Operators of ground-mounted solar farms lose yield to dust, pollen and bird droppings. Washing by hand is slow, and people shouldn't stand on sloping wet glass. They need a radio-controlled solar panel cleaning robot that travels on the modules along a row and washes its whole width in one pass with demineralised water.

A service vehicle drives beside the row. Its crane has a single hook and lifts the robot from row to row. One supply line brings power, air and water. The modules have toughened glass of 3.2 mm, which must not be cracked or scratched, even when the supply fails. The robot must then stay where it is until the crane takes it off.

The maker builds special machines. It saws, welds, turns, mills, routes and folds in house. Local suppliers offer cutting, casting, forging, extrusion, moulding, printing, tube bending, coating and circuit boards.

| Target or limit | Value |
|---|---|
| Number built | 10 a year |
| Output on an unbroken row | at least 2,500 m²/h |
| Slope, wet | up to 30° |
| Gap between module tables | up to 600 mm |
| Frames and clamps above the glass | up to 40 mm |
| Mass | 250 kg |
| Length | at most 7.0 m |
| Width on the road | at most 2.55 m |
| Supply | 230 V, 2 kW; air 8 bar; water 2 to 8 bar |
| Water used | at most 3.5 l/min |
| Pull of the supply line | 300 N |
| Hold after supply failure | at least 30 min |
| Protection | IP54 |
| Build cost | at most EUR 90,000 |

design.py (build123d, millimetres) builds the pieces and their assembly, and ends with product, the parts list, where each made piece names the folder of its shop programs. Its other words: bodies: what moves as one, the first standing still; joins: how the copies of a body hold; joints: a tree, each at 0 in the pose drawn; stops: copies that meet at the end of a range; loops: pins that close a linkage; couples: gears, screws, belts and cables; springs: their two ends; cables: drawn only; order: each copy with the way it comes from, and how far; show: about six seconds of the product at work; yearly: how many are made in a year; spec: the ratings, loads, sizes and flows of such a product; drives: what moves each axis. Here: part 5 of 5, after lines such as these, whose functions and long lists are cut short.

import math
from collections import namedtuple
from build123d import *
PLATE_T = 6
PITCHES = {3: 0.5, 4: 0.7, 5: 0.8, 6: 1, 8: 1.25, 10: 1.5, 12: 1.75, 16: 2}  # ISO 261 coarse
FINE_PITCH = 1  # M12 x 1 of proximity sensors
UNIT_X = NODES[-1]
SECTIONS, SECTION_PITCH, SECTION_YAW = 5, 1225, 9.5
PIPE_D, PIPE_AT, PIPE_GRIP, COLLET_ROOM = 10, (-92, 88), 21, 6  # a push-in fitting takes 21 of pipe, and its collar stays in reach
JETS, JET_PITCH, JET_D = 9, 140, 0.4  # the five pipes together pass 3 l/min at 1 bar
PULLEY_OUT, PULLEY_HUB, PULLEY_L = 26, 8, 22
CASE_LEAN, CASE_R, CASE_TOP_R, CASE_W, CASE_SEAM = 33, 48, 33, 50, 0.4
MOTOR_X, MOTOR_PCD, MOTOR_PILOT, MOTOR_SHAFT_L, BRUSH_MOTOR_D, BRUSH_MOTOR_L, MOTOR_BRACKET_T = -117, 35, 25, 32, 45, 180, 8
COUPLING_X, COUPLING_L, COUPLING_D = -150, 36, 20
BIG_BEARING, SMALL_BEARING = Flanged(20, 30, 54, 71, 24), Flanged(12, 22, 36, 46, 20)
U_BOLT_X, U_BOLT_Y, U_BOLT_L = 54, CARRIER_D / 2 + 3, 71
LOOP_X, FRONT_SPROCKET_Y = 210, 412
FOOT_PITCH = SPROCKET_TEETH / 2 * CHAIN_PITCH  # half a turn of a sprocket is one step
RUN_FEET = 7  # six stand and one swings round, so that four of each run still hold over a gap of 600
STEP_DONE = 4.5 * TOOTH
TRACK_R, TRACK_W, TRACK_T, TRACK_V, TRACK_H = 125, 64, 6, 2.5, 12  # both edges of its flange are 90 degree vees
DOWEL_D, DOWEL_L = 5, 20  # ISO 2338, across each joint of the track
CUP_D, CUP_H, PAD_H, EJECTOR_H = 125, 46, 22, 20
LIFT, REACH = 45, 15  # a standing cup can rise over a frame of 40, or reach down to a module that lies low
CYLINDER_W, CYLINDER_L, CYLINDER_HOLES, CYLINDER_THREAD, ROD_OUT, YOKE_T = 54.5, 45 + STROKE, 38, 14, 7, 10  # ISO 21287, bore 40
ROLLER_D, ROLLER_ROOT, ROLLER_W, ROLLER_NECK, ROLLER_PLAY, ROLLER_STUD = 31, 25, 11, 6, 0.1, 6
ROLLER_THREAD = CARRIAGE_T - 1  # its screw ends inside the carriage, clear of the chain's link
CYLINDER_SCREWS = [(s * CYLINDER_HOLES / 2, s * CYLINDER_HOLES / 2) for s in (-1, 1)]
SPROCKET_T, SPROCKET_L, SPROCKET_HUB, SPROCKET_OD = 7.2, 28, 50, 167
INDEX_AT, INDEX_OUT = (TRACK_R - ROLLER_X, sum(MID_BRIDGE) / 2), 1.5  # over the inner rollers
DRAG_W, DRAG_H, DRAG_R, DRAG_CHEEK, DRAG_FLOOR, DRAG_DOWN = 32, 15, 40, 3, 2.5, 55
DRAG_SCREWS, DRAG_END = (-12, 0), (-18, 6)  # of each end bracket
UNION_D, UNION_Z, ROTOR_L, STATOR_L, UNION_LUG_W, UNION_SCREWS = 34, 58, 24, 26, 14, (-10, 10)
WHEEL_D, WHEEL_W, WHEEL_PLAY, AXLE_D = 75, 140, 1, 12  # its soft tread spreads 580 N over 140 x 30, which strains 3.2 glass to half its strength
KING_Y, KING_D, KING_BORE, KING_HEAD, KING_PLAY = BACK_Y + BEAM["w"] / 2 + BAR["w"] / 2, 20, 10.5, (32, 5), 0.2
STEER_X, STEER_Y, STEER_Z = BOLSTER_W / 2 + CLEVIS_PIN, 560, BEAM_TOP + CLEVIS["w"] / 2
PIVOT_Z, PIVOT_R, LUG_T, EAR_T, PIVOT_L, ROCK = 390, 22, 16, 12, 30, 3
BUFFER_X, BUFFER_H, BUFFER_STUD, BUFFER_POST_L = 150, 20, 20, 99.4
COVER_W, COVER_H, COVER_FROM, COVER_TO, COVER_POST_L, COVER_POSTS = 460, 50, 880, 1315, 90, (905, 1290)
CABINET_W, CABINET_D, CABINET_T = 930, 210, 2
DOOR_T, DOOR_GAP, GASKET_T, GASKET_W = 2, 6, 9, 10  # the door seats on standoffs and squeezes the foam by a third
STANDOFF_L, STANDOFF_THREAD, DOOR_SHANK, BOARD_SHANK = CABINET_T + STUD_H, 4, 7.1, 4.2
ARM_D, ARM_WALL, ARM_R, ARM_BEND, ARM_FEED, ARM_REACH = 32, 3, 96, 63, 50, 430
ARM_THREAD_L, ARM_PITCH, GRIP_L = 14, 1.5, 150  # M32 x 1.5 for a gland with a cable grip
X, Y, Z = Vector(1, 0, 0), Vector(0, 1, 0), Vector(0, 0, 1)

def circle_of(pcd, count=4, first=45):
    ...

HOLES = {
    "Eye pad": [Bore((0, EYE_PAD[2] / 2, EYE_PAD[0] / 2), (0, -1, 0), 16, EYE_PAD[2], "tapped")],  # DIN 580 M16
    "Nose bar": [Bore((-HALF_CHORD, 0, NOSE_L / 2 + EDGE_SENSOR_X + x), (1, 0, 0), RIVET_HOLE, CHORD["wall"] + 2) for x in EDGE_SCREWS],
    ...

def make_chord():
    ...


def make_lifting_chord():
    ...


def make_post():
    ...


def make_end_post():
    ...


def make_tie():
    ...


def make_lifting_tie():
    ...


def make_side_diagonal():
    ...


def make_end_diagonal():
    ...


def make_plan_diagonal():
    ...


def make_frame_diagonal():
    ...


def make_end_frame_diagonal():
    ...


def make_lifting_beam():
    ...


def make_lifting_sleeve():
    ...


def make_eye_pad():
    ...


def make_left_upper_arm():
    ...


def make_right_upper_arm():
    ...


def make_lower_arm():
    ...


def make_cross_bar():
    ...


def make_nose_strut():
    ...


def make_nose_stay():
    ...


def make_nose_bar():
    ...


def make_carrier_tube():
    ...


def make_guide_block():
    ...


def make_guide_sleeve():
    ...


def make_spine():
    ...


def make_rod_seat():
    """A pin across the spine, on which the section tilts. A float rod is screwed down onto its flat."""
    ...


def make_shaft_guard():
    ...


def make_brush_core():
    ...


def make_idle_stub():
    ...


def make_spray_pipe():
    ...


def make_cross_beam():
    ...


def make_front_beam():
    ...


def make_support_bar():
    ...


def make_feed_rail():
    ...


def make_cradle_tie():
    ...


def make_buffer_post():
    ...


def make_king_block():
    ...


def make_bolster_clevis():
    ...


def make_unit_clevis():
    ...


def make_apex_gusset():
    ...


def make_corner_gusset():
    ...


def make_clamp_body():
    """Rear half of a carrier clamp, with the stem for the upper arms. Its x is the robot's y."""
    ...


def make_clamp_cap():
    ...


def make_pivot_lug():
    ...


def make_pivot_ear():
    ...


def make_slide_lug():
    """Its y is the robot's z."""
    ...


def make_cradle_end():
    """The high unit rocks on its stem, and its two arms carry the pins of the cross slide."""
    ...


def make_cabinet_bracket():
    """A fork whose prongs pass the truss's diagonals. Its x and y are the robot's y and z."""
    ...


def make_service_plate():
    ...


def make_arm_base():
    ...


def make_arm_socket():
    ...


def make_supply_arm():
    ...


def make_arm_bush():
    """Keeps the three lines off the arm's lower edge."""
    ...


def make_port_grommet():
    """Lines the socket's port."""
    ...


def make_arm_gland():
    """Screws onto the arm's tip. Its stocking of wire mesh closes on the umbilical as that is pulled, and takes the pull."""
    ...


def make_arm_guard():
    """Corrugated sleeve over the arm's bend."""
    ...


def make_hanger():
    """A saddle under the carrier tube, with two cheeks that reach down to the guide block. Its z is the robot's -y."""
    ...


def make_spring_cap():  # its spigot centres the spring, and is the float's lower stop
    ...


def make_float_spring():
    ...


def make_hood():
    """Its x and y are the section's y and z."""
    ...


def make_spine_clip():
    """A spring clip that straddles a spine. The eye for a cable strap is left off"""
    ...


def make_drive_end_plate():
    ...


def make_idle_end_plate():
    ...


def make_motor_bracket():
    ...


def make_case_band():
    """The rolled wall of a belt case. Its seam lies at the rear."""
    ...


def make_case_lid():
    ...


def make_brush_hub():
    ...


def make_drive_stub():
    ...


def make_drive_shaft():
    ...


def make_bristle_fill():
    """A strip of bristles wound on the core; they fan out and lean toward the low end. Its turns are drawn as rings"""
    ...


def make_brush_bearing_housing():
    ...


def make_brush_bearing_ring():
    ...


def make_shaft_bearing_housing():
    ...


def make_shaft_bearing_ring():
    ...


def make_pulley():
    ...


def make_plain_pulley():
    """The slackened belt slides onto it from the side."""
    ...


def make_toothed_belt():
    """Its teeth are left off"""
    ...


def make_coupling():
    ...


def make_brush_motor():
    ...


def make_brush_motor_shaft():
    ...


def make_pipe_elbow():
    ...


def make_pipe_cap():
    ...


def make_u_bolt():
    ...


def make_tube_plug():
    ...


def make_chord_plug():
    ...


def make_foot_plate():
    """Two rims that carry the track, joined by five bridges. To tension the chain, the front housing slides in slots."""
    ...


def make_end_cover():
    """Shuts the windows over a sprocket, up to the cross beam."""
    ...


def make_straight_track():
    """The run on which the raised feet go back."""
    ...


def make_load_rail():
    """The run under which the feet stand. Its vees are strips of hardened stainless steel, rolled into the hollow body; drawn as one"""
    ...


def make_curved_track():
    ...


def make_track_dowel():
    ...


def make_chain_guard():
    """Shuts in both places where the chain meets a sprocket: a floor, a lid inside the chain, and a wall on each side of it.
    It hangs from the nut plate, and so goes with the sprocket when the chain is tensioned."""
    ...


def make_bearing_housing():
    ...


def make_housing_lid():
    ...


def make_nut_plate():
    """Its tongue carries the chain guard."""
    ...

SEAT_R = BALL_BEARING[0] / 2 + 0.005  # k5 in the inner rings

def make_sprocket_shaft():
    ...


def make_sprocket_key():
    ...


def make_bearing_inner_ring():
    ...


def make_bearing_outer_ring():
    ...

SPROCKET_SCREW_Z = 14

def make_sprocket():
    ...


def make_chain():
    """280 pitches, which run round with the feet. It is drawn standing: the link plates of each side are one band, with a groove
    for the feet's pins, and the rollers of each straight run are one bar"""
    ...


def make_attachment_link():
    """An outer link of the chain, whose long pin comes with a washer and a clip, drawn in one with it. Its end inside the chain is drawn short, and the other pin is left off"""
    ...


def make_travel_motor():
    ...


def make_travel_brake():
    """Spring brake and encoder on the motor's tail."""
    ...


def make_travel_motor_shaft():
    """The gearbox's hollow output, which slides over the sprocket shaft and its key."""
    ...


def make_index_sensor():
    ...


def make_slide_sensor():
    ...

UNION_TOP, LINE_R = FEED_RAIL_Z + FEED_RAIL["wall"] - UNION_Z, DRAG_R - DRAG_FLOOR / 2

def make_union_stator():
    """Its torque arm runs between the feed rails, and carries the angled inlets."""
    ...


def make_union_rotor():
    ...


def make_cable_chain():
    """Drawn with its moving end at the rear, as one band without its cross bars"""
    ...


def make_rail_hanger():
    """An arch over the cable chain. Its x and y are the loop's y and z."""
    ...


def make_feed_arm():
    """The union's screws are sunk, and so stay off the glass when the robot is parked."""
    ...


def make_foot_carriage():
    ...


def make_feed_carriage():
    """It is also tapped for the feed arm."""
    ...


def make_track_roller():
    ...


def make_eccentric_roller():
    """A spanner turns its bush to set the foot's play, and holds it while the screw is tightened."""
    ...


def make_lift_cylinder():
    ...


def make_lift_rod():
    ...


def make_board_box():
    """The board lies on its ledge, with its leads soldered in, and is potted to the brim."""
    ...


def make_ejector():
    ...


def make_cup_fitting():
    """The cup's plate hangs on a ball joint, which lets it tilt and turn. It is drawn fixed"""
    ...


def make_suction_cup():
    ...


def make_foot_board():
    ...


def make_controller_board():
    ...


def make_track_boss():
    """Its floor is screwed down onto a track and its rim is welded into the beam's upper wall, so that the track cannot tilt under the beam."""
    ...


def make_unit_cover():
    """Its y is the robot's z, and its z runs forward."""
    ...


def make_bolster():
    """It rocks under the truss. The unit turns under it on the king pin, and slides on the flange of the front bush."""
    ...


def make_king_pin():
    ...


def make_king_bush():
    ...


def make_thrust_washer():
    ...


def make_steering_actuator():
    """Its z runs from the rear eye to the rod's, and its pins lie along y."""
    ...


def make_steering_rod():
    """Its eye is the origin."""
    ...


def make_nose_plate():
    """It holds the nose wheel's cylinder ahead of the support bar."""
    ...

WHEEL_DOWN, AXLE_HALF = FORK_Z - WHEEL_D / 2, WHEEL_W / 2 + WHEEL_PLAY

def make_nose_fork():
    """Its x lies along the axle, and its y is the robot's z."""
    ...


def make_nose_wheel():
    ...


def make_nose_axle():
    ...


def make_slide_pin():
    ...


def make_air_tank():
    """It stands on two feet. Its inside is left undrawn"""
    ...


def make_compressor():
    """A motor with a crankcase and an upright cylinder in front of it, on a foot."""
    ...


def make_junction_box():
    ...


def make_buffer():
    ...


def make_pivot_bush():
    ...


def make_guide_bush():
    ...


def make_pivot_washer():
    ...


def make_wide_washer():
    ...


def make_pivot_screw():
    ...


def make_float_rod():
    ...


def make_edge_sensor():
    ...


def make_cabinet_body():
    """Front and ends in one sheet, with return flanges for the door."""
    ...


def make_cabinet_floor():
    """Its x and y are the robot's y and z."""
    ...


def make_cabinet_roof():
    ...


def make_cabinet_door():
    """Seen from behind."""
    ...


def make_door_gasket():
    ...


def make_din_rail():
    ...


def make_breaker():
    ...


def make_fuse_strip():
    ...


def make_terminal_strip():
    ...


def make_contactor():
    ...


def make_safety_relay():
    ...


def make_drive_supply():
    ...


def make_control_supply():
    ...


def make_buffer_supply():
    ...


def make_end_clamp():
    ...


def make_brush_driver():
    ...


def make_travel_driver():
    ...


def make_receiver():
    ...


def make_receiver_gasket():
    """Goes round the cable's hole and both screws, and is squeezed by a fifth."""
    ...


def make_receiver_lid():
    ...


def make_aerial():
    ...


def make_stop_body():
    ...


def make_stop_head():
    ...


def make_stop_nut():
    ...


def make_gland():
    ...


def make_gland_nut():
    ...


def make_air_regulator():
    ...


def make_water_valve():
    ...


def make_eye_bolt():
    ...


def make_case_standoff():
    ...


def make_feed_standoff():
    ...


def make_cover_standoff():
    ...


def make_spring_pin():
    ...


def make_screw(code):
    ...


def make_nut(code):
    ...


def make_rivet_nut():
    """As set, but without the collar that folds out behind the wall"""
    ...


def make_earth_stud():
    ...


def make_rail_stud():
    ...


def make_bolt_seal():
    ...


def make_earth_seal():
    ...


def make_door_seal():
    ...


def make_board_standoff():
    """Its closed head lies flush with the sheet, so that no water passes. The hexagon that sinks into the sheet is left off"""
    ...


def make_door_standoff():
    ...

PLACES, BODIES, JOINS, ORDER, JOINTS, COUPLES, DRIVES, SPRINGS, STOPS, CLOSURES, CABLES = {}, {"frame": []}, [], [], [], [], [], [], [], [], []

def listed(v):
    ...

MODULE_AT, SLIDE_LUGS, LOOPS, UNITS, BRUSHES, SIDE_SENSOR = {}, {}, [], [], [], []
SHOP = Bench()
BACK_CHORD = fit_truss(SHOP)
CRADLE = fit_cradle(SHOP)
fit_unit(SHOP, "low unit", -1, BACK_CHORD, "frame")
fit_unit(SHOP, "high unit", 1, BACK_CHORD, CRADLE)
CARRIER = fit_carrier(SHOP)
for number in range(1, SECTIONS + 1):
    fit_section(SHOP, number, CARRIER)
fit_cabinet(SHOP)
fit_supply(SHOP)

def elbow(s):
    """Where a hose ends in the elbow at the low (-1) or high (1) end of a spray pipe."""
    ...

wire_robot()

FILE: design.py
def walk():
    """To steer, each unit in turn stands on the two feet beside its king pin and swivels, while the other holds the robot.
    Then both actuators go back to the middle, and the cross slide takes up the narrower track."""
    pair, last = 1, 165 - STEP_DONE
    midway, turn = ((KING_Y - FRONT_SPROCKET_Y) / FOOT_PITCH - pair) * 180 - STEP_DONE, 10
    narrower = 2 * UNIT_X * (1 - math.cos(math.atan(turn / (KING_Y - STEER_Y))))
    scenes = [  # seconds, sprockets, units on their pivot feet, units turned, truss turned, feet changed, rods that ride up
        (0.3, 0, (), 0, 0, 0, ()), (0.6, midway / 2, (), 0, 0, 0, (1, 2, 5, 9)), (0.6, midway, (), 0, 0, 0, (3, 6, 7, 8)),
        (0.3, midway, (0,), 0, 0, 0, ()), (1, midway, (0,), 1, 0, 0, ()), (0.3, midway, (), 1, 0, 0, ()),
        (0.3, midway, (1,), 1, 0, 0, ()), (1, midway, (1,), 2, 0, 0, ()), (0.3, midway, (), 2, 0, 0, ()),
        (1, last, (), 0, 1, 0, (3, 4, 10)), (0.4, last, (), 0, 1, 1, ()), (0.4, last, (), 0, 1, 2, ())]
    show, seconds = [], 0
    for lasts, angle, pivoting, turned_units, followed, changed, riding in scenes:
        seconds += lasts
        move = {f"brush {k} drive": round(-900 * seconds) for k in range(1, SECTIONS + 1)} | {CRADLE: round(-narrower * followed, 1) + 0}
        for k, rod in enumerate(joint["name"] for joint in JOINTS if joint["name"].endswith(" rod")):
            move[rod] = 42 if k + 1 in riding else 18 if (k ^ 1) + 1 in riding else 0
        for n, (unit, nose) in enumerate(UNITS):
            up, steered = LIFT * (n in pivoting), turn * (n < turned_units)
            move.update({f"{unit.name} steering": steered, f"{nose.name} lift": up, f"{nose.name} wheel": round(math.degrees(angle / 180 * FOOT_PITCH / (WHEEL_D / 2)))})
            for loop, hand, feet in LOOPS[2 * n:2 * n + 2]:
                move.update({f"{foot.name} lift": up for k, foot in enumerate(feet[:RUN_FEET - 1]) if k != pair})
                move.update({f"{loop.name} drive": round(angle, 1), f"{feet[-1].name} lift": -LIFT * (changed > 0), f"{feet[RUN_FEET - 2].name} lift": LIFT if changed > 1 else up})
        show.append({"move": move, "seconds": lasts, "steady": True})
    return show


def copies(piece, shape):
    return [place * shape for place in PLACES[piece]]


if __name__ == "__main__":
    assembly = Compound(children=[
        *copies("Chord", make_chord()),  # Chord
        *copies("Tie", make_tie()),  # Tie
        *copies("Plan diagonal", make_plan_diagonal()),  # Plan diagonal
        *copies("End post", make_end_post()),  # End post
        *copies("End frame diagonal", make_end_frame_diagonal()),  # End frame diagonal
        *copies("Post", make_post()),  # Post
        *copies("Frame diagonal", make_frame_diagonal()),  # Frame diagonal
        *copies("Lifting chord", make_lifting_chord()),  # Lifting chord
        *copies("Service plate", make_service_plate()),  # Service plate
        *copies("Side diagonal", make_side_diagonal()),  # Side diagonal
        *copies("End diagonal", make_end_diagonal()),  # End diagonal
        *copies("Pivot lug", make_pivot_lug()),  # Pivot lug
        *copies("Slide lug", make_slide_lug()),  # Slide lug
        *copies("Cabinet bracket", make_cabinet_bracket()),  # Cabinet bracket
        *copies("Lifting tie", make_lifting_tie()),  # Lifting tie
        *copies("Lifting beam", make_lifting_beam()),  # Lifting beam
        *copies("Eye pad", make_eye_pad()),  # Eye pad
        *copies("Arm base", make_arm_base()),  # Arm base
        *copies("Arm socket", make_arm_socket()),  # Arm socket
        *copies("Nose strut", make_nose_strut()),  # Nose strut
        *copies("Nose stay", make_nose_stay()),  # Nose stay
        *copies("Nose bar", make_nose_bar()),  # Nose bar
        *copies("Lower arm", make_lower_arm()),  # Lower arm
        *copies("Left upper arm", make_left_upper_arm()),  # Left upper arm
        *copies("Right upper arm", make_right_upper_arm()),  # Right upper arm
        *copies("Clamp body", make_clamp_body()),  # Clamp body
        *copies("Cross bar", make_cross_bar()),  # Cross bar
        *copies("Apex gusset", make_apex_gusset()),  # Apex gusset
        *copies("Corner gusset", make_corner_gusset()),  # Corner gusset
        *copies("Chord plug", make_chord_plug()),  # Chord plug
        *copies("Lifting sleeve", make_lifting_sleeve()),  # Lifting sleeve
        *copies("Wide washer", make_wide_washer()),  # Wide washer
        *copies("Eye bolt", make_eye_bolt()),  # Eye bolt
        *copies("Cradle tie", make_cradle_tie()),  # Cradle tie
        *copies("Cradle end", make_cradle_end()),  # Cradle end
        *copies("Slide pin", make_slide_pin()),  # Slide pin
        *copies("Slide sensor", make_slide_sensor()),  # Slide sensor
        *copies("Support bar", make_support_bar()),  # Support bar
        *copies("Front beam", make_front_beam()),  # Front beam
        *copies("Cross beam", make_cross_beam()),  # Cross beam
        *copies("Track boss", make_track_boss()),  # Track boss
        *copies("King block", make_king_block()),  # King block
        *copies("Buffer post", make_buffer_post()),  # Buffer post
        *copies("Unit clevis", make_unit_clevis()),  # Unit clevis
        *copies("Nose plate", make_nose_plate()),  # Nose plate
        *copies("Rivet nut", make_rivet_nut()),  # Rivet nut
        *copies("Edge sensor", make_edge_sensor()),  # Edge sensor
        *copies("Air tank", make_air_tank()),  # Air tank
        *copies("Compressor", make_compressor()),  # Compressor
        *copies("Junction box", make_junction_box()),  # Junction box
        *copies("Lift cylinder", make_lift_cylinder()),  # Lift cylinder
        *copies("Lift rod", make_lift_rod()),  # Lift rod
        *copies("Board box", make_board_box()),  # Board box
        *copies("Foot board", make_foot_board()),  # Foot board
        *copies("Nose fork", make_nose_fork()),  # Nose fork
        *copies("Nose axle", make_nose_axle()),  # Nose axle
        *copies("Nose wheel", make_nose_wheel()),  # Nose wheel
        *copies("Foot plate", make_foot_plate()),  # Foot plate
        *copies("Sprocket shaft", make_sprocket_shaft()),  # Sprocket shaft
        *copies("Bearing inner ring", make_bearing_inner_ring()),  # Bearing inner ring
        *copies("Bearing outer ring", make_bearing_outer_ring()),  # Bearing outer ring
        *copies("Sprocket key", make_sprocket_key()),  # Sprocket key
        *copies("Bearing housing", make_bearing_housing()),  # Bearing housing
        *copies("Travel motor", make_travel_motor()),  # Travel motor
        *copies("Travel motor shaft", make_travel_motor_shaft()),  # Travel motor shaft
        *copies("Travel brake", make_travel_brake()),  # Travel brake
        *copies("Nut plate", make_nut_plate()),  # Nut plate
        *copies("Housing lid", make_housing_lid()),  # Housing lid
        *copies("Sprocket", make_sprocket()),  # Sprocket
        *copies("Chain guard", make_chain_guard()),  # Chain guard
        *copies("Chain", make_chain()),  # Chain
        *copies("Rail hanger", make_rail_hanger()),  # Rail hanger
        *copies("Feed rail", make_feed_rail()),  # Feed rail
        *copies("Feed standoff", make_feed_standoff()),  # Feed standoff
        *copies("Union stator", make_union_stator()),  # Union stator

        *copies("Union rotor", make_union_rotor()),  # Union rotor
        *copies("Feed arm", make_feed_arm()),  # Feed arm
        *copies("Cable chain", make_cable_chain()),  # Cable chain
        *copies("Index sensor", make_index_sensor()),  # Index sensor
        *copies("Load rail", make_load_rail()),  # Load rail
        *copies("Foot carriage", make_foot_carriage()),  # Foot carriage
        *copies("Feed carriage", make_feed_carriage()),  # Feed carriage
        *copies("Track roller", make_track_roller()),  # Track roller
        *copies("Eccentric roller", make_eccentric_roller()),  # Eccentric roller
        *copies("Attachment link", make_attachment_link()),  # Attachment link
        *copies("Ejector", make_ejector()),  # Ejector
        *copies("Cup fitting", make_cup_fitting()),  # Cup fitting
        *copies("Suction cup", make_suction_cup()),  # Suction cup
        *copies("Curved track", make_curved_track()),  # Curved track
        *copies("Track dowel", make_track_dowel()),  # Track dowel
        *copies("End cover", make_end_cover()),  # End cover
        *copies("Straight track", make_straight_track()),  # Straight track
        *copies("Buffer", make_buffer()),  # Buffer
        *copies("Bolster", make_bolster()),  # Bolster
        *copies("Pivot ear", make_pivot_ear()),  # Pivot ear
        *copies("Bolster clevis", make_bolster_clevis()),  # Bolster clevis
        *copies("Pivot bush", make_pivot_bush()),  # Pivot bush
        *copies("King bush", make_king_bush()),  # King bush
        *copies("Thrust washer", make_thrust_washer()),  # Thrust washer
        *copies("King pin", make_king_pin()),  # King pin
        *copies("Steering actuator", make_steering_actuator()),  # Steering actuator
        *copies("Steering rod", make_steering_rod()),  # Steering rod
        *copies("Cover standoff", make_cover_standoff()),  # Cover standoff
        *copies("Unit cover", make_unit_cover()),  # Unit cover
        *copies("Pivot screw", make_pivot_screw()),  # Pivot screw
        *copies("Pivot washer", make_pivot_washer()),  # Pivot washer
        *copies("Carrier tube", make_carrier_tube()),  # Carrier tube
        *copies("Clamp cap", make_clamp_cap()),  # Clamp cap
        *copies("Tube plug", make_tube_plug()),  # Tube plug
        *copies("Spine", make_spine()),  # Spine
        *copies("Drive end plate", make_drive_end_plate()),  # Drive end plate
        *copies("Idle end plate", make_idle_end_plate()),  # Idle end plate
        *copies("Motor bracket", make_motor_bracket()),  # Motor bracket
        *copies("Rod seat", make_rod_seat()),  # Rod seat
        *copies("Hood", make_hood()),  # Hood
        *copies("Spray pipe", make_spray_pipe()),  # Spray pipe
        *copies("Pipe cap", make_pipe_cap()),  # Pipe cap
        *copies("Pipe elbow", make_pipe_elbow()),  # Pipe elbow
        *copies("Brush motor", make_brush_motor()),  # Brush motor
        *copies("Brush motor shaft", make_brush_motor_shaft()),  # Brush motor shaft
        *copies("Coupling", make_coupling()),  # Coupling
        *copies("Drive shaft", make_drive_shaft()),  # Drive shaft
        *copies("Shaft guard", make_shaft_guard()),  # Shaft guard
        *copies("Brush bearing housing", make_brush_bearing_housing()),  # Brush bearing housing
        *copies("Brush bearing ring", make_brush_bearing_ring()),  # Brush bearing ring
        *copies("Shaft bearing housing", make_shaft_bearing_housing()),  # Shaft bearing housing
        *copies("Shaft bearing ring", make_shaft_bearing_ring()),  # Shaft bearing ring
        *copies("Brush core", make_brush_core()),  # Brush core
        *copies("Brush hub", make_brush_hub()),  # Brush hub
        *copies("Bristle fill", make_bristle_fill()),  # Bristle fill
        *copies("Drive stub", make_drive_stub()),  # Drive stub
        *copies("Idle stub", make_idle_stub()),  # Idle stub
        *copies("Spring pin", make_spring_pin()),  # Spring pin
        *copies("Plain pulley", make_plain_pulley()),  # Plain pulley
        *copies("Pulley", make_pulley()),  # Pulley
        *copies("Toothed belt", make_toothed_belt()),  # Toothed belt
        *copies("Case standoff", make_case_standoff()),  # Case standoff
        *copies("Case band", make_case_band()),  # Case band
        *copies("Case lid", make_case_lid()),  # Case lid
        *copies("Hanger", make_hanger()),  # Hanger
        *copies("Guide block", make_guide_block()),  # Guide block
        *copies("Guide sleeve", make_guide_sleeve()),  # Guide sleeve
        *copies("Guide bush", make_guide_bush()),  # Guide bush
        *copies("U-bolt", make_u_bolt()),  # U-bolt
        *copies("Float spring", make_float_spring()),  # Float spring
        *copies("Spring cap", make_spring_cap()),  # Spring cap
        *copies("Float rod", make_float_rod()),  # Float rod
        *copies("Spine clip", make_spine_clip()),  # Spine clip
        *copies("Cabinet body", make_cabinet_body()),  # Cabinet body
        *copies("Cabinet floor", make_cabinet_floor()),  # Cabinet floor
        *copies("Cabinet roof", make_cabinet_roof()),  # Cabinet roof
        *copies("Door standoff", make_door_standoff()),  # Door standoff
        *copies("Rail stud", make_rail_stud()),  # Rail stud
        *copies("Board standoff", make_board_standoff()),  # Board standoff
        *copies("DIN rail", make_din_rail()),  # DIN rail
        *copies("End clamp", make_end_clamp()),  # End clamp
        *copies("Terminal strip", make_terminal_strip()),  # Terminal strip
        *copies("Breaker", make_breaker()),  # Breaker
        *copies("Control supply", make_control_supply()),  # Control supply
        *copies("Buffer supply", make_buffer_supply()),  # Buffer supply
        *copies("Safety relay", make_safety_relay()),  # Safety relay
        *copies("Contactor", make_contactor()),  # Contactor
        *copies("Drive supply", make_drive_supply()),  # Drive supply
        *copies("Brush driver", make_brush_driver()),  # Brush driver
        *copies("Travel driver", make_travel_driver()),  # Travel driver
        *copies("Fuse strip", make_fuse_strip()),  # Fuse strip
        *copies("Controller board", make_controller_board()),  # Controller board
        *copies("Receiver", make_receiver()),  # Receiver
        *copies("Receiver gasket", make_receiver_gasket()),  # Receiver gasket
        *copies("Receiver lid", make_receiver_lid()),  # Receiver lid
        *copies("Aerial", make_aerial()),  # Aerial
        *copies("Stop body", make_stop_body()),  # Stop body
        *copies("Stop head", make_stop_head()),  # Stop head
        *copies("Stop nut", make_stop_nut()),  # Stop nut
        *copies("Gland", make_gland()),  # Gland
        *copies("Gland nut", make_gland_nut()),  # Gland nut
        *copies("Earth seal", make_earth_seal()),  # Earth seal
        *copies("Bolt seal", make_bolt_seal()),  # Bolt seal
        *copies("Door gasket", make_door_gasket()),  # Door gasket
        *copies("Cabinet door", make_cabinet_door()),  # Cabinet door
        *copies("Earth stud", make_earth_stud()),  # Earth stud
        *copies("Door seal", make_door_seal()),  # Door seal
        *copies("Air regulator", make_air_regulator()),  # Air regulator
        *copies("Water valve", make_water_valve()),  # Water valve
        *copies("Supply arm", make_supply_arm()),  # Supply arm
        *copies("Arm guard", make_arm_guard()),  # Arm guard
        *copies("Arm bush", make_arm_bush()),  # Arm bush
        *copies("Arm gland", make_arm_gland()),  # Arm gland
        *copies("Port grommet", make_port_grommet()),  # Port grommet
        *copies("Nut ISO7040 M10", make_nut("ISO7040 M10")),  # Nut ISO7040 M10
        *copies("Nut ISO7040 M5", make_nut("ISO7040 M5")),  # Nut ISO7040 M5
        *copies("Nut ISO7040 M6", make_nut("ISO7040 M6")),  # Nut ISO7040 M6
        *copies("Nut ISO7040 M8", make_nut("ISO7040 M8")),  # Nut ISO7040 M8
        *copies("Nut ISO4032 M5", make_nut("ISO4032 M5")),  # Nut ISO4032 M5
        *copies("Nut ISO4032 M8", make_nut("ISO4032 M8")),  # Nut ISO4032 M8
        *copies("Screw ISO10642 M4x12", make_screw("ISO10642 M4x12")),  # Screw ISO10642 M4x12
        *copies("Screw ISO10642 M6x20", make_screw("ISO10642 M6x20")),  # Screw ISO10642 M6x20
        *copies("Screw ISO4017 M8x90", make_screw("ISO4017 M8x90")),  # Screw ISO4017 M8x90
        *copies("Screw ISO4026 M3x8", make_screw("ISO4026 M3x8")),  # Screw ISO4026 M3x8
        *copies("Screw ISO4026 M5x5", make_screw("ISO4026 M5x5")),  # Screw ISO4026 M5x5
        *copies("Screw ISO4026 M5x8", make_screw("ISO4026 M5x8")),  # Screw ISO4026 M5x8
        *copies("Screw ISO4026 M6x16", make_screw("ISO4026 M6x16")),  # Screw ISO4026 M6x16
        *copies("Screw ISO4026 M8x20", make_screw("ISO4026 M8x20")),  # Screw ISO4026 M8x20
        *copies("Screw ISO4762 M10x45", make_screw("ISO4762 M10x45")),  # Screw ISO4762 M10x45
        *copies("Screw ISO4762 M4x16", make_screw("ISO4762 M4x16")),  # Screw ISO4762 M4x16
        *copies("Screw ISO4762 M5x12", make_screw("ISO4762 M5x12")),  # Screw ISO4762 M5x12
        *copies("Screw ISO4762 M5x16", make_screw("ISO4762 M5x16")),  # Screw ISO4762 M5x16
        *copies("Screw ISO4762 M5x20", make_screw("ISO4762 M5x20")),  # Screw ISO4762 M5x20
        *copies("Screw ISO4762 M5x25", make_screw("ISO4762 M5x25")),  # Screw ISO4762 M5x25
        *copies("Screw ISO4762 M5x30", make_screw("ISO4762 M5x30")),  # Screw ISO4762 M5x30
        *copies("Screw ISO4762 M5x8", make_screw("ISO4762 M5x8")),  # Screw ISO4762 M5x8
        *copies("Screw ISO4762 M6x16", make_screw("ISO4762 M6x16")),  # Screw ISO4762 M6x16
        *copies("Screw ISO4762 M6x20", make_screw("ISO4762 M6x20")),  # Screw ISO4762 M6x20
        *copies("Screw ISO4762 M6x40", make_screw("ISO4762 M6x40")),  # Screw ISO4762 M6x40
        *copies("Screw ISO4762 M6x90", make_screw("ISO4762 M6x90")),  # Screw ISO4762 M6x90
        *copies("Screw ISO4762 M8x20", make_screw("ISO4762 M8x20")),  # Screw ISO4762 M8x20
        *copies("Screw ISO4762 M8x30", make_screw("ISO4762 M8x30")),  # Screw ISO4762 M8x30
        *copies("Screw ISO4762 M8x35", make_screw("ISO4762 M8x35")),  # Screw ISO4762 M8x35
        *copies("Screw ISO7380 M3x5", make_screw("ISO7380 M3x5")),  # Screw ISO7380 M3x5
        *copies("Screw ISO7380 M4x10", make_screw("ISO7380 M4x10")),  # Screw ISO7380 M4x10
        *copies("Screw ISO7380 M5x10", make_screw("ISO7380 M5x10")),  # Screw ISO7380 M5x10
        *copies("Screw ISO7380 M5x16", make_screw("ISO7380 M5x16")),  # Screw ISO7380 M5x16
        *copies("Screw ISO7380 M5x8", make_screw("ISO7380 M5x8")),  # Screw ISO7380 M5x8
        *copies("Screw ISO7380 M6x16", make_screw("ISO7380 M6x16")),  # Screw ISO7380 M6x16
        *copies("Screw ISO7380 M6x25", make_screw("ISO7380 M6x25")),  # Screw ISO7380 M6x25
    ])


def made(material, finish, *names, **more):
    return {name: {"folder": name.lower().replace(" ", "_"), "material": material, "finish": finish, **more} for name in names}


def bought(what, material, finish, grams, *threads, **more):
    return {"bought": what, "material": material, "finish": finish, "grams": grams, **({"threads": list(threads)} if threads else {}), **more}


def thread(male, d, start, end, pitch=None):
    return {"male": male, "d": d, "pitch": pitch or PITCHES[d], "from": listed(start), "to": listed(end)}


MACHINED, SHEET, STAINLESS = "aluminium 6061-T6", "aluminium 5052-H32", "stainless steel 304"
CABINET_PAINT = "#e2e0da paint"
TRAVEL_MOTOR = "brushless planetary gear motor 48 V 120 W, 190:1, 20 N m, keyed hollow shaft 20, with spring brake, encoder and M23 hybrid plug, IP65"
BRUSH_MOTOR = "planetary gear motor 48 V 120 W, 10:1, 300 rpm, 3 N m, IP65"
CYLINDER = ("guided compact air cylinder 40 x 60, 8 bar, with yoke plate, analogue position sensor, and solenoid valves 24 V: "
            "one 5/3 with closed centre for itself, and two 2/2 for an ejector's suction and blow-off")
CUP = "vacuum suction cup 125 mm, flat, nitrile on a plate, with ball joint 15 degrees, G1/4 male, 660 N at 0.6 bar"
UNION = "rotary air union G1/8, 10 bar, with slip ring of five rings 24 V 5 A, torque arm and angled inlets, IP65"
ACTUATOR = "electric linear actuator 24 V 60 W, stroke 50, 750 N, 10 mm/s, self-locking to 1500 N, with position sensor 0.1 mm, limit switches and CAN driver, IP65"
WHEEL = "idler roller 75 x 140, tread of soft cellular polyurethane 15 thick, sealed ball bearings, axle 12 tapped M6, 150 kg"
ROLLER = "vee guide wheel 31 x 11, double row, sealed, 625 N axial, with screw M6 and"
RADIO = "radio remote control receiver 24 V, 300 m, CAN, with two monitored stop contacts PL d that its transmitter's stop button or a lost link opens, IP65"
STOP_BUTTON = "emergency stop button 22 mm, 40 mm head, twist release, 2 NC, with yellow collar"
BRUSH_BEARING, SHAFT_BEARING = (f"oval flanged bearing unit, stainless, sealed, self-aligning, shaft {size.bore}" for size in (BIG_BEARING, SMALL_BEARING))

product = {
    "name": "Cleaning robot",
    "yearly": 10,
    "pieces": {
        **made(MACHINED, "aluminium", "Chord", "Lifting chord", "Post", "End post", "Tie", "Lifting tie", "Side diagonal", "End diagonal", "Plan diagonal", "Frame diagonal",
               "End frame diagonal", "Lifting beam", "Eye pad", "Left upper arm", "Right upper arm", "Lower arm", "Cross bar", "Nose strut", "Nose stay", "Nose bar",
               "Apex gusset", "Corner gusset", "Clamp body", "Clamp cap", "Pivot lug", "Cabinet bracket", "Service plate", "Arm base", "Carrier tube", "Guide block",
               "Brush core", "Brush hub", "Support bar", "Front beam", "Cross beam", "Track boss", "Buffer post", "Pivot ear", "Foot plate", "Bearing housing", "Foot carriage",
               "Guide sleeve", "King block", "Bolster", "Bolster clevis", "Unit clevis", "Nose plate", "Slide lug", "Cradle end", "Cradle tie", "Feed carriage", "Feed rail"),
        **made(MACHINED, "dark grey anodised aluminium", "Spine", "Drive end plate", "Idle end plate", "Motor bracket", "Shaft guard"),
        **made("aluminium 7075-T6", "dark grey anodised aluminium", "Straight track", "Curved track"),
        **made(MACHINED, "dark grey paint", "Arm socket"),
        **made(STAINLESS, "black paint", "Supply arm"),
        **made(SHEET, "aluminium", "Hanger", "Housing lid", "End cover", "Rail hanger", "Feed arm", "Nose fork"),
        **made("PA12", "dark grey plastic", "Chain guard"),
        **made(SHEET, "polished aluminium", "Hood", "Case band", "Case lid"),
        **made(SHEET, "#23262e paint", "Unit cover"),
        **made(SHEET, CABINET_PAINT, "Cabinet body", "Cabinet floor", "Cabinet roof", "Cabinet door"),
        **made(STAINLESS, "stainless steel", "Spray pipe", "Nut plate", "Float spring", "Lifting sleeve"),
        **made("stainless steel 303", "stainless steel", "Drive stub", "Idle stub", "Drive shaft", "Sprocket shaft", "Rod seat", "King pin"),
        **made("acetal (POM)", "black plastic", "Spring cap"),
        **made("foam", "black rubber", "Door gasket"),
        **made("FR4", "green", "Foot board", "Controller board"),
        **{name: {"bought": name.split(" ", 1)[1], "finish": "stainless steel"} for name in PLACES if name.startswith(("Screw ", "Nut ISO"))},
        "Earth stud": {"bought": "STUD M6x16"},
        "Rail stud": {"bought": "STUD M5x8", "finish": CABINET_PAINT},
        "Track dowel": {"bought": f"ISO2338 {DOWEL_D}x{DOWEL_L}", "finish": "stainless steel"},
        "Rivet nut": bought("blind rivet nut M5, reduced head, sheet 0.5-3, stainless", "stainless steel", "stainless steel", 1.6, thread(False, 5, (0, 0, -6.4), (0, 0, -11.9))),
        "Bolt seal": bought("bonded seal M8, 8.7 x 14 x 1, nitrile", "stainless steel", "stainless steel", 0.7),
        "Earth seal": bought("bonded seal M6, 6.7 x 11 x 1, nitrile", "stainless steel", "stainless steel", 0.4),
        "Door seal": bought("bonded seal M5, 5.7 x 10 x 1, nitrile", "stainless steel", "stainless steel", 0.3),
        "Wide washer": bought("large washer ISO 7093 M6, 6.4 x 18 x 1.6", "stainless steel", "stainless steel", 2.8),
        "Pivot washer": {"bought": "ISO7089 M10", "finish": "stainless steel"},
        "Slide pin": bought("dowel pin ISO 8734 12 x 80, hardened and ground", "stainless steel 420", "stainless steel", 70),
        "Door standoff": {"bought": f"STANDOFF M5x{CABINET_T + DOOR_GAP}"},
        "Board standoff": bought(f"blind clinch standoff for sheet, {STANDOFF_L} long, tapped M3 x {STANDOFF_THREAD} deep", "steel", CABINET_PAINT, 0.94, thread(False, 3, (0, 0, STANDOFF_L), (0, 0, STANDOFF_L - STANDOFF_THREAD))),
        "Bearing inner ring": {"bought": "BEARING 6004"},
        "Bearing outer ring": {"bought": "BEARING 6004"},
        "Chord plug": bought("tube plug 30 x 30", "LDPE", "grey plastic", 5),
        "Tube plug": bought("ribbed tube plug 110", "TPE", "light grey plastic", 55),
        "Eye bolt": bought("eye bolt DIN580 M16, 700 kg, steel C15E, zinc-plated", "forged steel C15E", "zinc steel", 273, thread(True, 16, (0, 0, -27), (0, 0, 0))),
        "Pivot bush": bought("flanged plastic bush 12 x 14 x 12", "bearing plastic", "grey plastic", 1),
        "Guide bush": bought("compact linear ball bush KH1228, 12 x 19 x 28, sealed, corrosion resistant", "stainless steel", "stainless steel", 19),
        "Pivot screw": bought("shoulder screw ISO 7379 12 x 30, M10", "stainless steel", "stainless steel", 52, thread(True, 10, (0, 0, 0), (0, 0, -16))),
        "Float rod": bought("shoulder screw ISO 7379 12 x 160, M10, hardened and ground", "stainless steel 420", "stainless steel", 165, thread(True, 10, (0, 0, 0), (0, 0, -16))),
        "U-bolt": bought("U-bolt M6 for tube 110", "stainless steel", "stainless steel", 72, *(thread(True, 6, (0, s * U_BOLT_Y, -U_BOLT_L), (0, s * U_BOLT_Y, 25 - U_BOLT_L)) for s in (-1, 1))),
        "Buffer": bought("rubber buffer 30 x 20, one stud M8 x 20", "rubber", "black rubber", 32, thread(True, 8, (0, 0, 0), (0, 0, -BUFFER_STUD))),
        "King bush": bought("flanged plastic bush 20 x 23 x 16.5, flange 30", "bearing plastic", "grey plastic", 3),
        "Thrust washer": bought("plastic thrust washer 20 x 36 x 1.5", "bearing plastic", "grey plastic", 1.5),
        "Steering actuator": bought(ACTUATOR, "aluminium", "aluminium", 675),
        "Steering rod": bought(ACTUATOR, "stainless steel", "stainless steel", 215),
        "Nose axle": bought(WHEEL, "stainless steel", "stainless steel", 115, *(thread(False, 6, Z * s * AXLE_HALF, Z * s * (AXLE_HALF - 15)) for s in (-1, 1))),
        "Nose wheel": bought(WHEEL, "polyurethane on aluminium", "grey plastic", 310),
        "Air tank": bought("air receiver 3 l, 11 bar, on feet, with a non-return valve at both inlets, safety valve and drain", "aluminium", "aluminium", 1200),
        "Compressor": bought("oil-free piston compressor 24 V 60 W, 6 l/min at 5 bar, continuous duty, with intake filter and pressure switch 4.5 to 6 bar, IP54", "aluminium and steel", "black paint", 1000),
        "Junction box": bought("distribution box for air, CAN, and permanent and switched 24 V, with a 7/8 inch bus socket 9 A, fused M12 outlets 4 A and sensor inputs, IP67", "PA6", "dark grey plastic", 450),
        "Edge sensor": bought("photoelectric distance sensor 24 V, IP67", "PBT", "blue plastic", 40),
        "Index sensor": bought("inductive proximity sensor M12, 24 V, IP67", "stainless steel", "stainless steel", 25, thread(True, 12, (0, 0, 0), (0, 0, -INDEX_OUT - PLATE_T), FINE_PITCH)),
        "Slide sensor": bought("ultrasonic distance sensor M12, 24 V, 20 to 150, analogue, IP67", "stainless steel", "stainless steel", 25, thread(True, 12, (0, 0, 0), (0, 0, -EAR_T), FINE_PITCH)),
        "Travel motor": bought(TRAVEL_MOTOR, "steel and aluminium", "black paint", 1800),
        "Travel brake": bought(TRAVEL_MOTOR, "aluminium", "aluminium", 300),
        "Travel motor shaft": bought(TRAVEL_MOTOR, "steel", "steel", 200),
        "Sprocket": bought("sprocket 08B-1, 40 teeth, hard-anodised aluminium 7075, lightened, bore 20, keyway 6", "aluminium 7075-T6", "dark grey anodised aluminium", 375,
                           thread(False, 6, (0, SEAT_R, SPROCKET_SCREW_Z), (0, SPROCKET_HUB / 2, SPROCKET_SCREW_Z))),
        "Sprocket key": bought("parallel key DIN 6885 A 6 x 6 x 20", "stainless steel", "stainless steel", 5),
        "Chain": bought("roller chain 08B-1, stainless, 280 pitches", "stainless steel", "stainless steel", 2400),
        "Attachment link": bought("extended-pin link 08B-1, with a washer and a clip on its grooved pin, stainless", "stainless steel", "stainless steel", 7),
        "Load rail": bought("vee guide rail 64 x 12 x 1524, hollow aluminium with hardened stainless steel edges, drilled to order", "aluminium and hardened stainless steel", "dark grey anodised aluminium", 1880,
                            *(thread(False, hole.d, hole.at, Vector(hole.at) - Z * TRACK_H) for hole in HOLES["Straight track"])),
        "Union stator": bought(UNION, "aluminium", "aluminium", 130, *(thread(False, 5, (0, y, UNION_TOP), (0, y, UNION_TOP - 8)) for y in DRAG_SCREWS)),
        "Union rotor": bought(UNION, "aluminium", "blue anodised aluminium", 90, *(thread(False, 4, (x, 0, 0), (x, 0, 9)) for x in UNION_SCREWS)),
        "Cable chain": bought("cable drag chain 32 x 15, bend radius 40, 940 long with its end brackets", "PA6-GF30", "black plastic", 200),
        **{name: bought(f"{ROLLER} {bush}", "stainless steel", "stainless steel", 48, thread(True, ROLLER_STUD, (0, 0, 0), (0, 0, -ROLLER_THREAD)))
           for name, bush in (("Track roller", "plain bush"), ("Eccentric roller", "hexagon eccentric bush"))},
        "Lift cylinder": bought(CYLINDER, "aluminium", "aluminium", 615, *(thread(False, 6, (x, y, 0), (x, y, -CYLINDER_THREAD)) for x, y in CYLINDER_SCREWS)),
        "Lift rod": bought(CYLINDER, "stainless steel and aluminium", "stainless steel", 225, thread(False, 8, (0, 0, 0), (0, 0, 14)),
                           *(thread(False, 6, (x, y, 0), (x, y, YOKE_T)) for x, y in CYLINDER_SCREWS)),
        "Board box": bought("potting box 48 x 60 x 14 with a fixing lug, and its resin", "ABS", "black plastic", 30),
        "Ejector": bought("vacuum ejector 0.8 bar for cup mounting, with blow-off inlet, filter, check valve and vacuum switch 24 V", "aluminium", "dark grey anodised aluminium", 55,
                          thread(True, 8, (0, 0, EJECTOR_H), (0, 0, EJECTOR_H + 11)), thread(False, 13.16, (0, 0, 0), (0, 0, 11), 1.337)),
        "Cup fitting": bought(CUP, "aluminium", "aluminium", 50, thread(True, 13.16, (0, 0, 0), (0, 0, 9.5), 1.337)),
        "Suction cup": bought(CUP, "nitrile rubber", "black rubber", 90, flexible=True),
        "Bristle fill": bought("spiral strip brush 160 x 50 x 1290, PA612 bristles", "PA612 bristle", "#74747e plastic", 1950),
        "Spring pin": bought("spring pin ISO 8752 5 x 50, stainless", "stainless steel", "stainless steel", 5),
        "Brush bearing housing": bought(BRUSH_BEARING, "stainless steel", "stainless steel", 170),
        "Brush bearing ring": bought(BRUSH_BEARING, "stainless steel", "stainless steel", 60, thread(False, 5, (0, 10, 20), (0, 15, 20))),
        "Shaft bearing housing": bought(SHAFT_BEARING, "stainless steel", "stainless steel", 70),
        "Shaft bearing ring": bought(SHAFT_BEARING, "stainless steel", "stainless steel", 30, thread(False, 5, (0, 6, 16), (0, 11, 16))),
        "Brush motor": bought(BRUSH_MOTOR, "steel and aluminium", "#33343c paint", 1450, *(thread(False, 4, (x, y, 0), (x, y, -10)) for x, y in circle_of(MOTOR_PCD))),
        "Brush motor shaft": bought(BRUSH_MOTOR, "steel", "steel", 40),
        "Coupling": bought("rigid shaft coupling 20 x 36, bores 12, with set screws", "stainless steel", "stainless steel", 55, *(thread(False, 5, (6, 0, s * 10), (COUPLING_D / 2, 0, s * 10)) for s in (-1, 1))),
        **{name: bought(f"timing pulley HTD 5M, 30 teeth, 9 mm belt, bore 12, {rims}", "aluminium", "aluminium", 70, thread(False, 5, (6, 0, PULLEY_HUB / 2), (13, 0, PULLEY_HUB / 2)))
           for name, rims in (("Pulley", "with flanges"), ("Plain pulley", "without flanges"))},
        "Toothed belt": bought("timing belt HTD 5M, 9 wide, endless, 450 long", "rubber", "black rubber", 15, flexible=True),
        **{name: bought(f"hexagon standoff M5 x {length}, male and female", "aluminium", "aluminium", 0.15 * length,
                        thread(True, 5, (0, 0, 0), (0, 0, 1 - PLATE_T)), thread(False, 5, (0, 0, length), (0, 0, length - 12)))
           for name, length in (("Case standoff", CASE_W), ("Feed standoff", DRAG_DOWN), ("Cover standoff", COVER_POST_L))},
        "Spine clip": bought("spring cable clip for box section 60", "stainless spring steel 301", "stainless steel", 10, flexible=True),
        "Pipe elbow": bought("push-in elbow for tube 10", "acetal", "black plastic", 12),
        "Pipe cap": bought("push-in end stop for tube 10", "acetal", "black plastic", 6),
        "DIN rail": bought("DIN rail TH35 x 7.5, 740 long", "steel", "zinc steel", 240),
        "Terminal strip": bought("terminal strip for DIN rail, 16 double-deck terminals with earth, 32 A", "PA6 V0", "grey plastic", 160),
        "Breaker": bought("overcurrent and residual-current breaker 230 V C16 30 mA, two poles", "PA6 V0", "white plastic", 210),
        "Fuse strip": bought("14 fuse terminals for DIN rail, 5 x 20: nine of 6.3 A for 48 V; three of 6.3 A and two of 4 A for 24 V", "PA6 V0", "black plastic", 195),
        "End clamp": bought("end clamp for DIN rail TH35, with screw", "PA6 V0", "grey plastic", 9),
        "Contactor": bought("miniature contactor, coil 24 V with diode, 3 x 20 A, with mirror contact", "PA6 V0", "grey plastic", 225),
        "Safety relay": bought("safety relay 24 V, two channels, with feedback loop", "PA6 V0", "yellow plastic", 190),
        "Drive supply": bought("DIN rail power supply 230 V to 48 V 960 W, 20 A", "aluminium", "aluminium", 2470),
        "Control supply": bought("DIN rail power supply 230 V to 24 V 240 W, 10 A", "aluminium", "aluminium", 1000),
        "Buffer supply": bought("DIN rail DC UPS 24 V 10 A, with LiFePO4 battery 5 Ah, its protection and thermistor", "aluminium", "aluminium", 1900),
        "Brush driver": bought("DC motor driver 48 V 10 A with current limit, CAN", "PA6 V0", "green plastic", 200),
        "Travel driver": bought("brushless servo driver 48 V 10 A with 24 V logic supply, encoder input and brake output, CAN", "PA6 V0", "dark grey plastic", 280),
        "Receiver": bought(RADIO, "PC", "#f0502c plastic", 750, *(thread(False, 5, (s * 55, s * 55, 0), (s * 55, s * 55, 10)) for s in (-1, 1))),
        "Receiver gasket": bought(RADIO, "rubber EPDM", "black rubber", 6),
        "Receiver lid": bought(RADIO, "PC", "#1450c0 plastic", 90),
        "Aerial": bought(RADIO, "TPE", "black plastic", 25),
        "Stop body": bought(STOP_BUTTON, "PA6", "yellow plastic", 60, thread(True, 22, (0, 0, -14), (0, 0, -0.5), 1.5)),
        "Stop head": bought(STOP_BUTTON, "PA6", "red plastic", 14),
        "Stop nut": bought("fixing ring M22 x 1.5", "PA6", "grey plastic", 4, thread(False, 22, (0, 0, 0), (0, 0, 6), 1.5)),
        "Gland": bought("cable gland M20 x 1.5, IP68", "PA6", "dark grey plastic", 11, thread(True, 20, (0, 0, 0), (0, 0, -9), 1.5)),
        "Gland nut": bought("lock nut M20 x 1.5", "PA6", "dark grey plastic", 2, thread(False, 20, (0, 0, 0), (0, 0, 5), 1.5)),
        "Air regulator": bought("air filter regulator G1/2, 8 bar, with pressure switch 24 V and twin push-in outlet", "aluminium", "dark grey paint", 480),
        "Water valve": bought("solenoid water valve G1/2, 24 V, with filter 0.1 mm, flow regulator 3 l/min, flow switch and twin push-in outlet", "stainless steel", "dark grey plastic", 420),
        "Arm bush": bought("rubber cable bush 22 x 26", "rubber EPDM", "black rubber", 5),
        "Port grommet": bought("rubber cable bush 36 x 40", "rubber EPDM", "black rubber", 5),
        "Arm gland": bought("cable gland with wire mesh grip 1500 N, female thread M32 x 1.5, cable 18 to 25", "stainless steel", "black paint", 190, thread(False, ARM_D, (0, 0, 2 - ARM_THREAD_L), (0, 0, 0), ARM_PITCH)),
        "Arm guard": bought("corrugated protective sleeve for tube 32", "rubber", "#3c3e42 rubber", 130, flexible=True),
    },
    "bodies": BODIES,
    "joins": JOINS,  # screws, studs and rods that have no lock nut are set with thread locker
    # It steers by swivelling one unit after the other under its bolster. As the outer unit then runs ahead, both actuators go back to the middle, and the truss has turned.
    # The cross slide takes up the change of track. A little toe-out first brings it to its outer stop, on which the high unit holds the robot while the low one swivels.
    # On a straight run its sensor shows any toe error, and the actuators, which report their position, steer that out.
    # Before a gap, each unit steps back on its inner runs by up to 64, so that its last cups land 81 from the edge. A gap of 600 then costs each run two feet:
    # no cup is pulled with more than 200 N, and the nose wheels carry the front for no more than the first 250 of the next table.
    "joints": JOINTS,
    "stops": STOPS,
    "loops": CLOSURES,
    "couples": COUPLES,
    "springs": SPRINGS,
    "drives": DRIVES,
    # Supply rails, all from the umbilical's 230 V 16 A through the breaker; the vehicle's outlet has a residual-current breaker of its own.
    # Each driver, and each 24 V branch, has its own fuse. Cabinet, door and truss have their own earth leads.
    #   48 V 20 A, Drive supply-1: five brush drivers (10 A each), each with its own cable to a motor of 2.5 A, 5 A at peak.
    #   48 V 20 A, Drive supply-2: four travel drivers (10 A each), each with its own hybrid cable and M23 plug for phases (5 A at peak), encoder and brake.
    #   24 V 10 A, permanent, Control supply-1, through Buffer supply-1, the fuses and the terminal strip: controller board, receiver, safety relay, contactor coils,
    #     water valve and side sensor; the travel drivers' logic and brakes; and a five-core bus cable to each unit's junction box, for its sensors,
    #     its standby compressor (2.5 A), and the processors and suction coils of its 29 foot boards (0.03 A each on average, behind fuses of their own).
    #   24 V, switched: from the permanent rail through both contactors, on a core of its own in each bus cable, cable chain, union and foot line:
    #     the steering actuators (2.5 A, driver built in), and the up, down and blow-off coils of all 58 lifts.
    # Inputs: index, front, tail and cross slide sensors on the junction boxes; side sensor, air pressure, water flow and the radio link on the controller board,
    #   each on a pole of its own; steering position over CAN; vacuum switch and stroke sensor on each foot's board.
    # Stop circuit: in each channel of the safety relay lie a contact of the stop button and a stop contact of the receiver; the controller's enable, behind its watchdog, is needed too.
    #   The relay drops two contactors in series, and watches their mirror contacts. They cut both 48 V supplies and the switched 24 V: the brakes close,
    #   every lift's valve springs to its closed centre, and no cup can be blown off. Suction stays on.
    # If the umbilical fails, the switched rail drops likewise. The closed valves hold each cylinder, and the check valves each cup.
    #   Each unit's compressor starts at 4.5 bar, and gives each of its twelve cups a second of suction a minute; a foot whose cup doesn't seal within that second gives it up.
    #   Eleven of the 24 cups hold twice the pull of a wet slope of 30 degrees. At 8 A the battery lasts over half an hour, in which the crane takes the robot off.
    "cables": CABLES,
    "order": ORDER,
    "show": walk(),
    "spec": {"grams": 250000,
             "volts": 230, "watts": 2000, "ip": 54, "size": [6300, None, None],
             "loads": [{"on": "Eye bolt-1", "newtons": 2800, "way": [0.5, 0, 0.866]}],
             "flows": [{"of": "water", "bar": 6, "in": BRUSHES[0].point(elbow(1) - Z * 2), "out": BRUSHES[0].point(0, PIPE_AT[0], PIPE_AT[1] - PIPE_D / 2 + 0.5), "bore": JET_D}]},
}
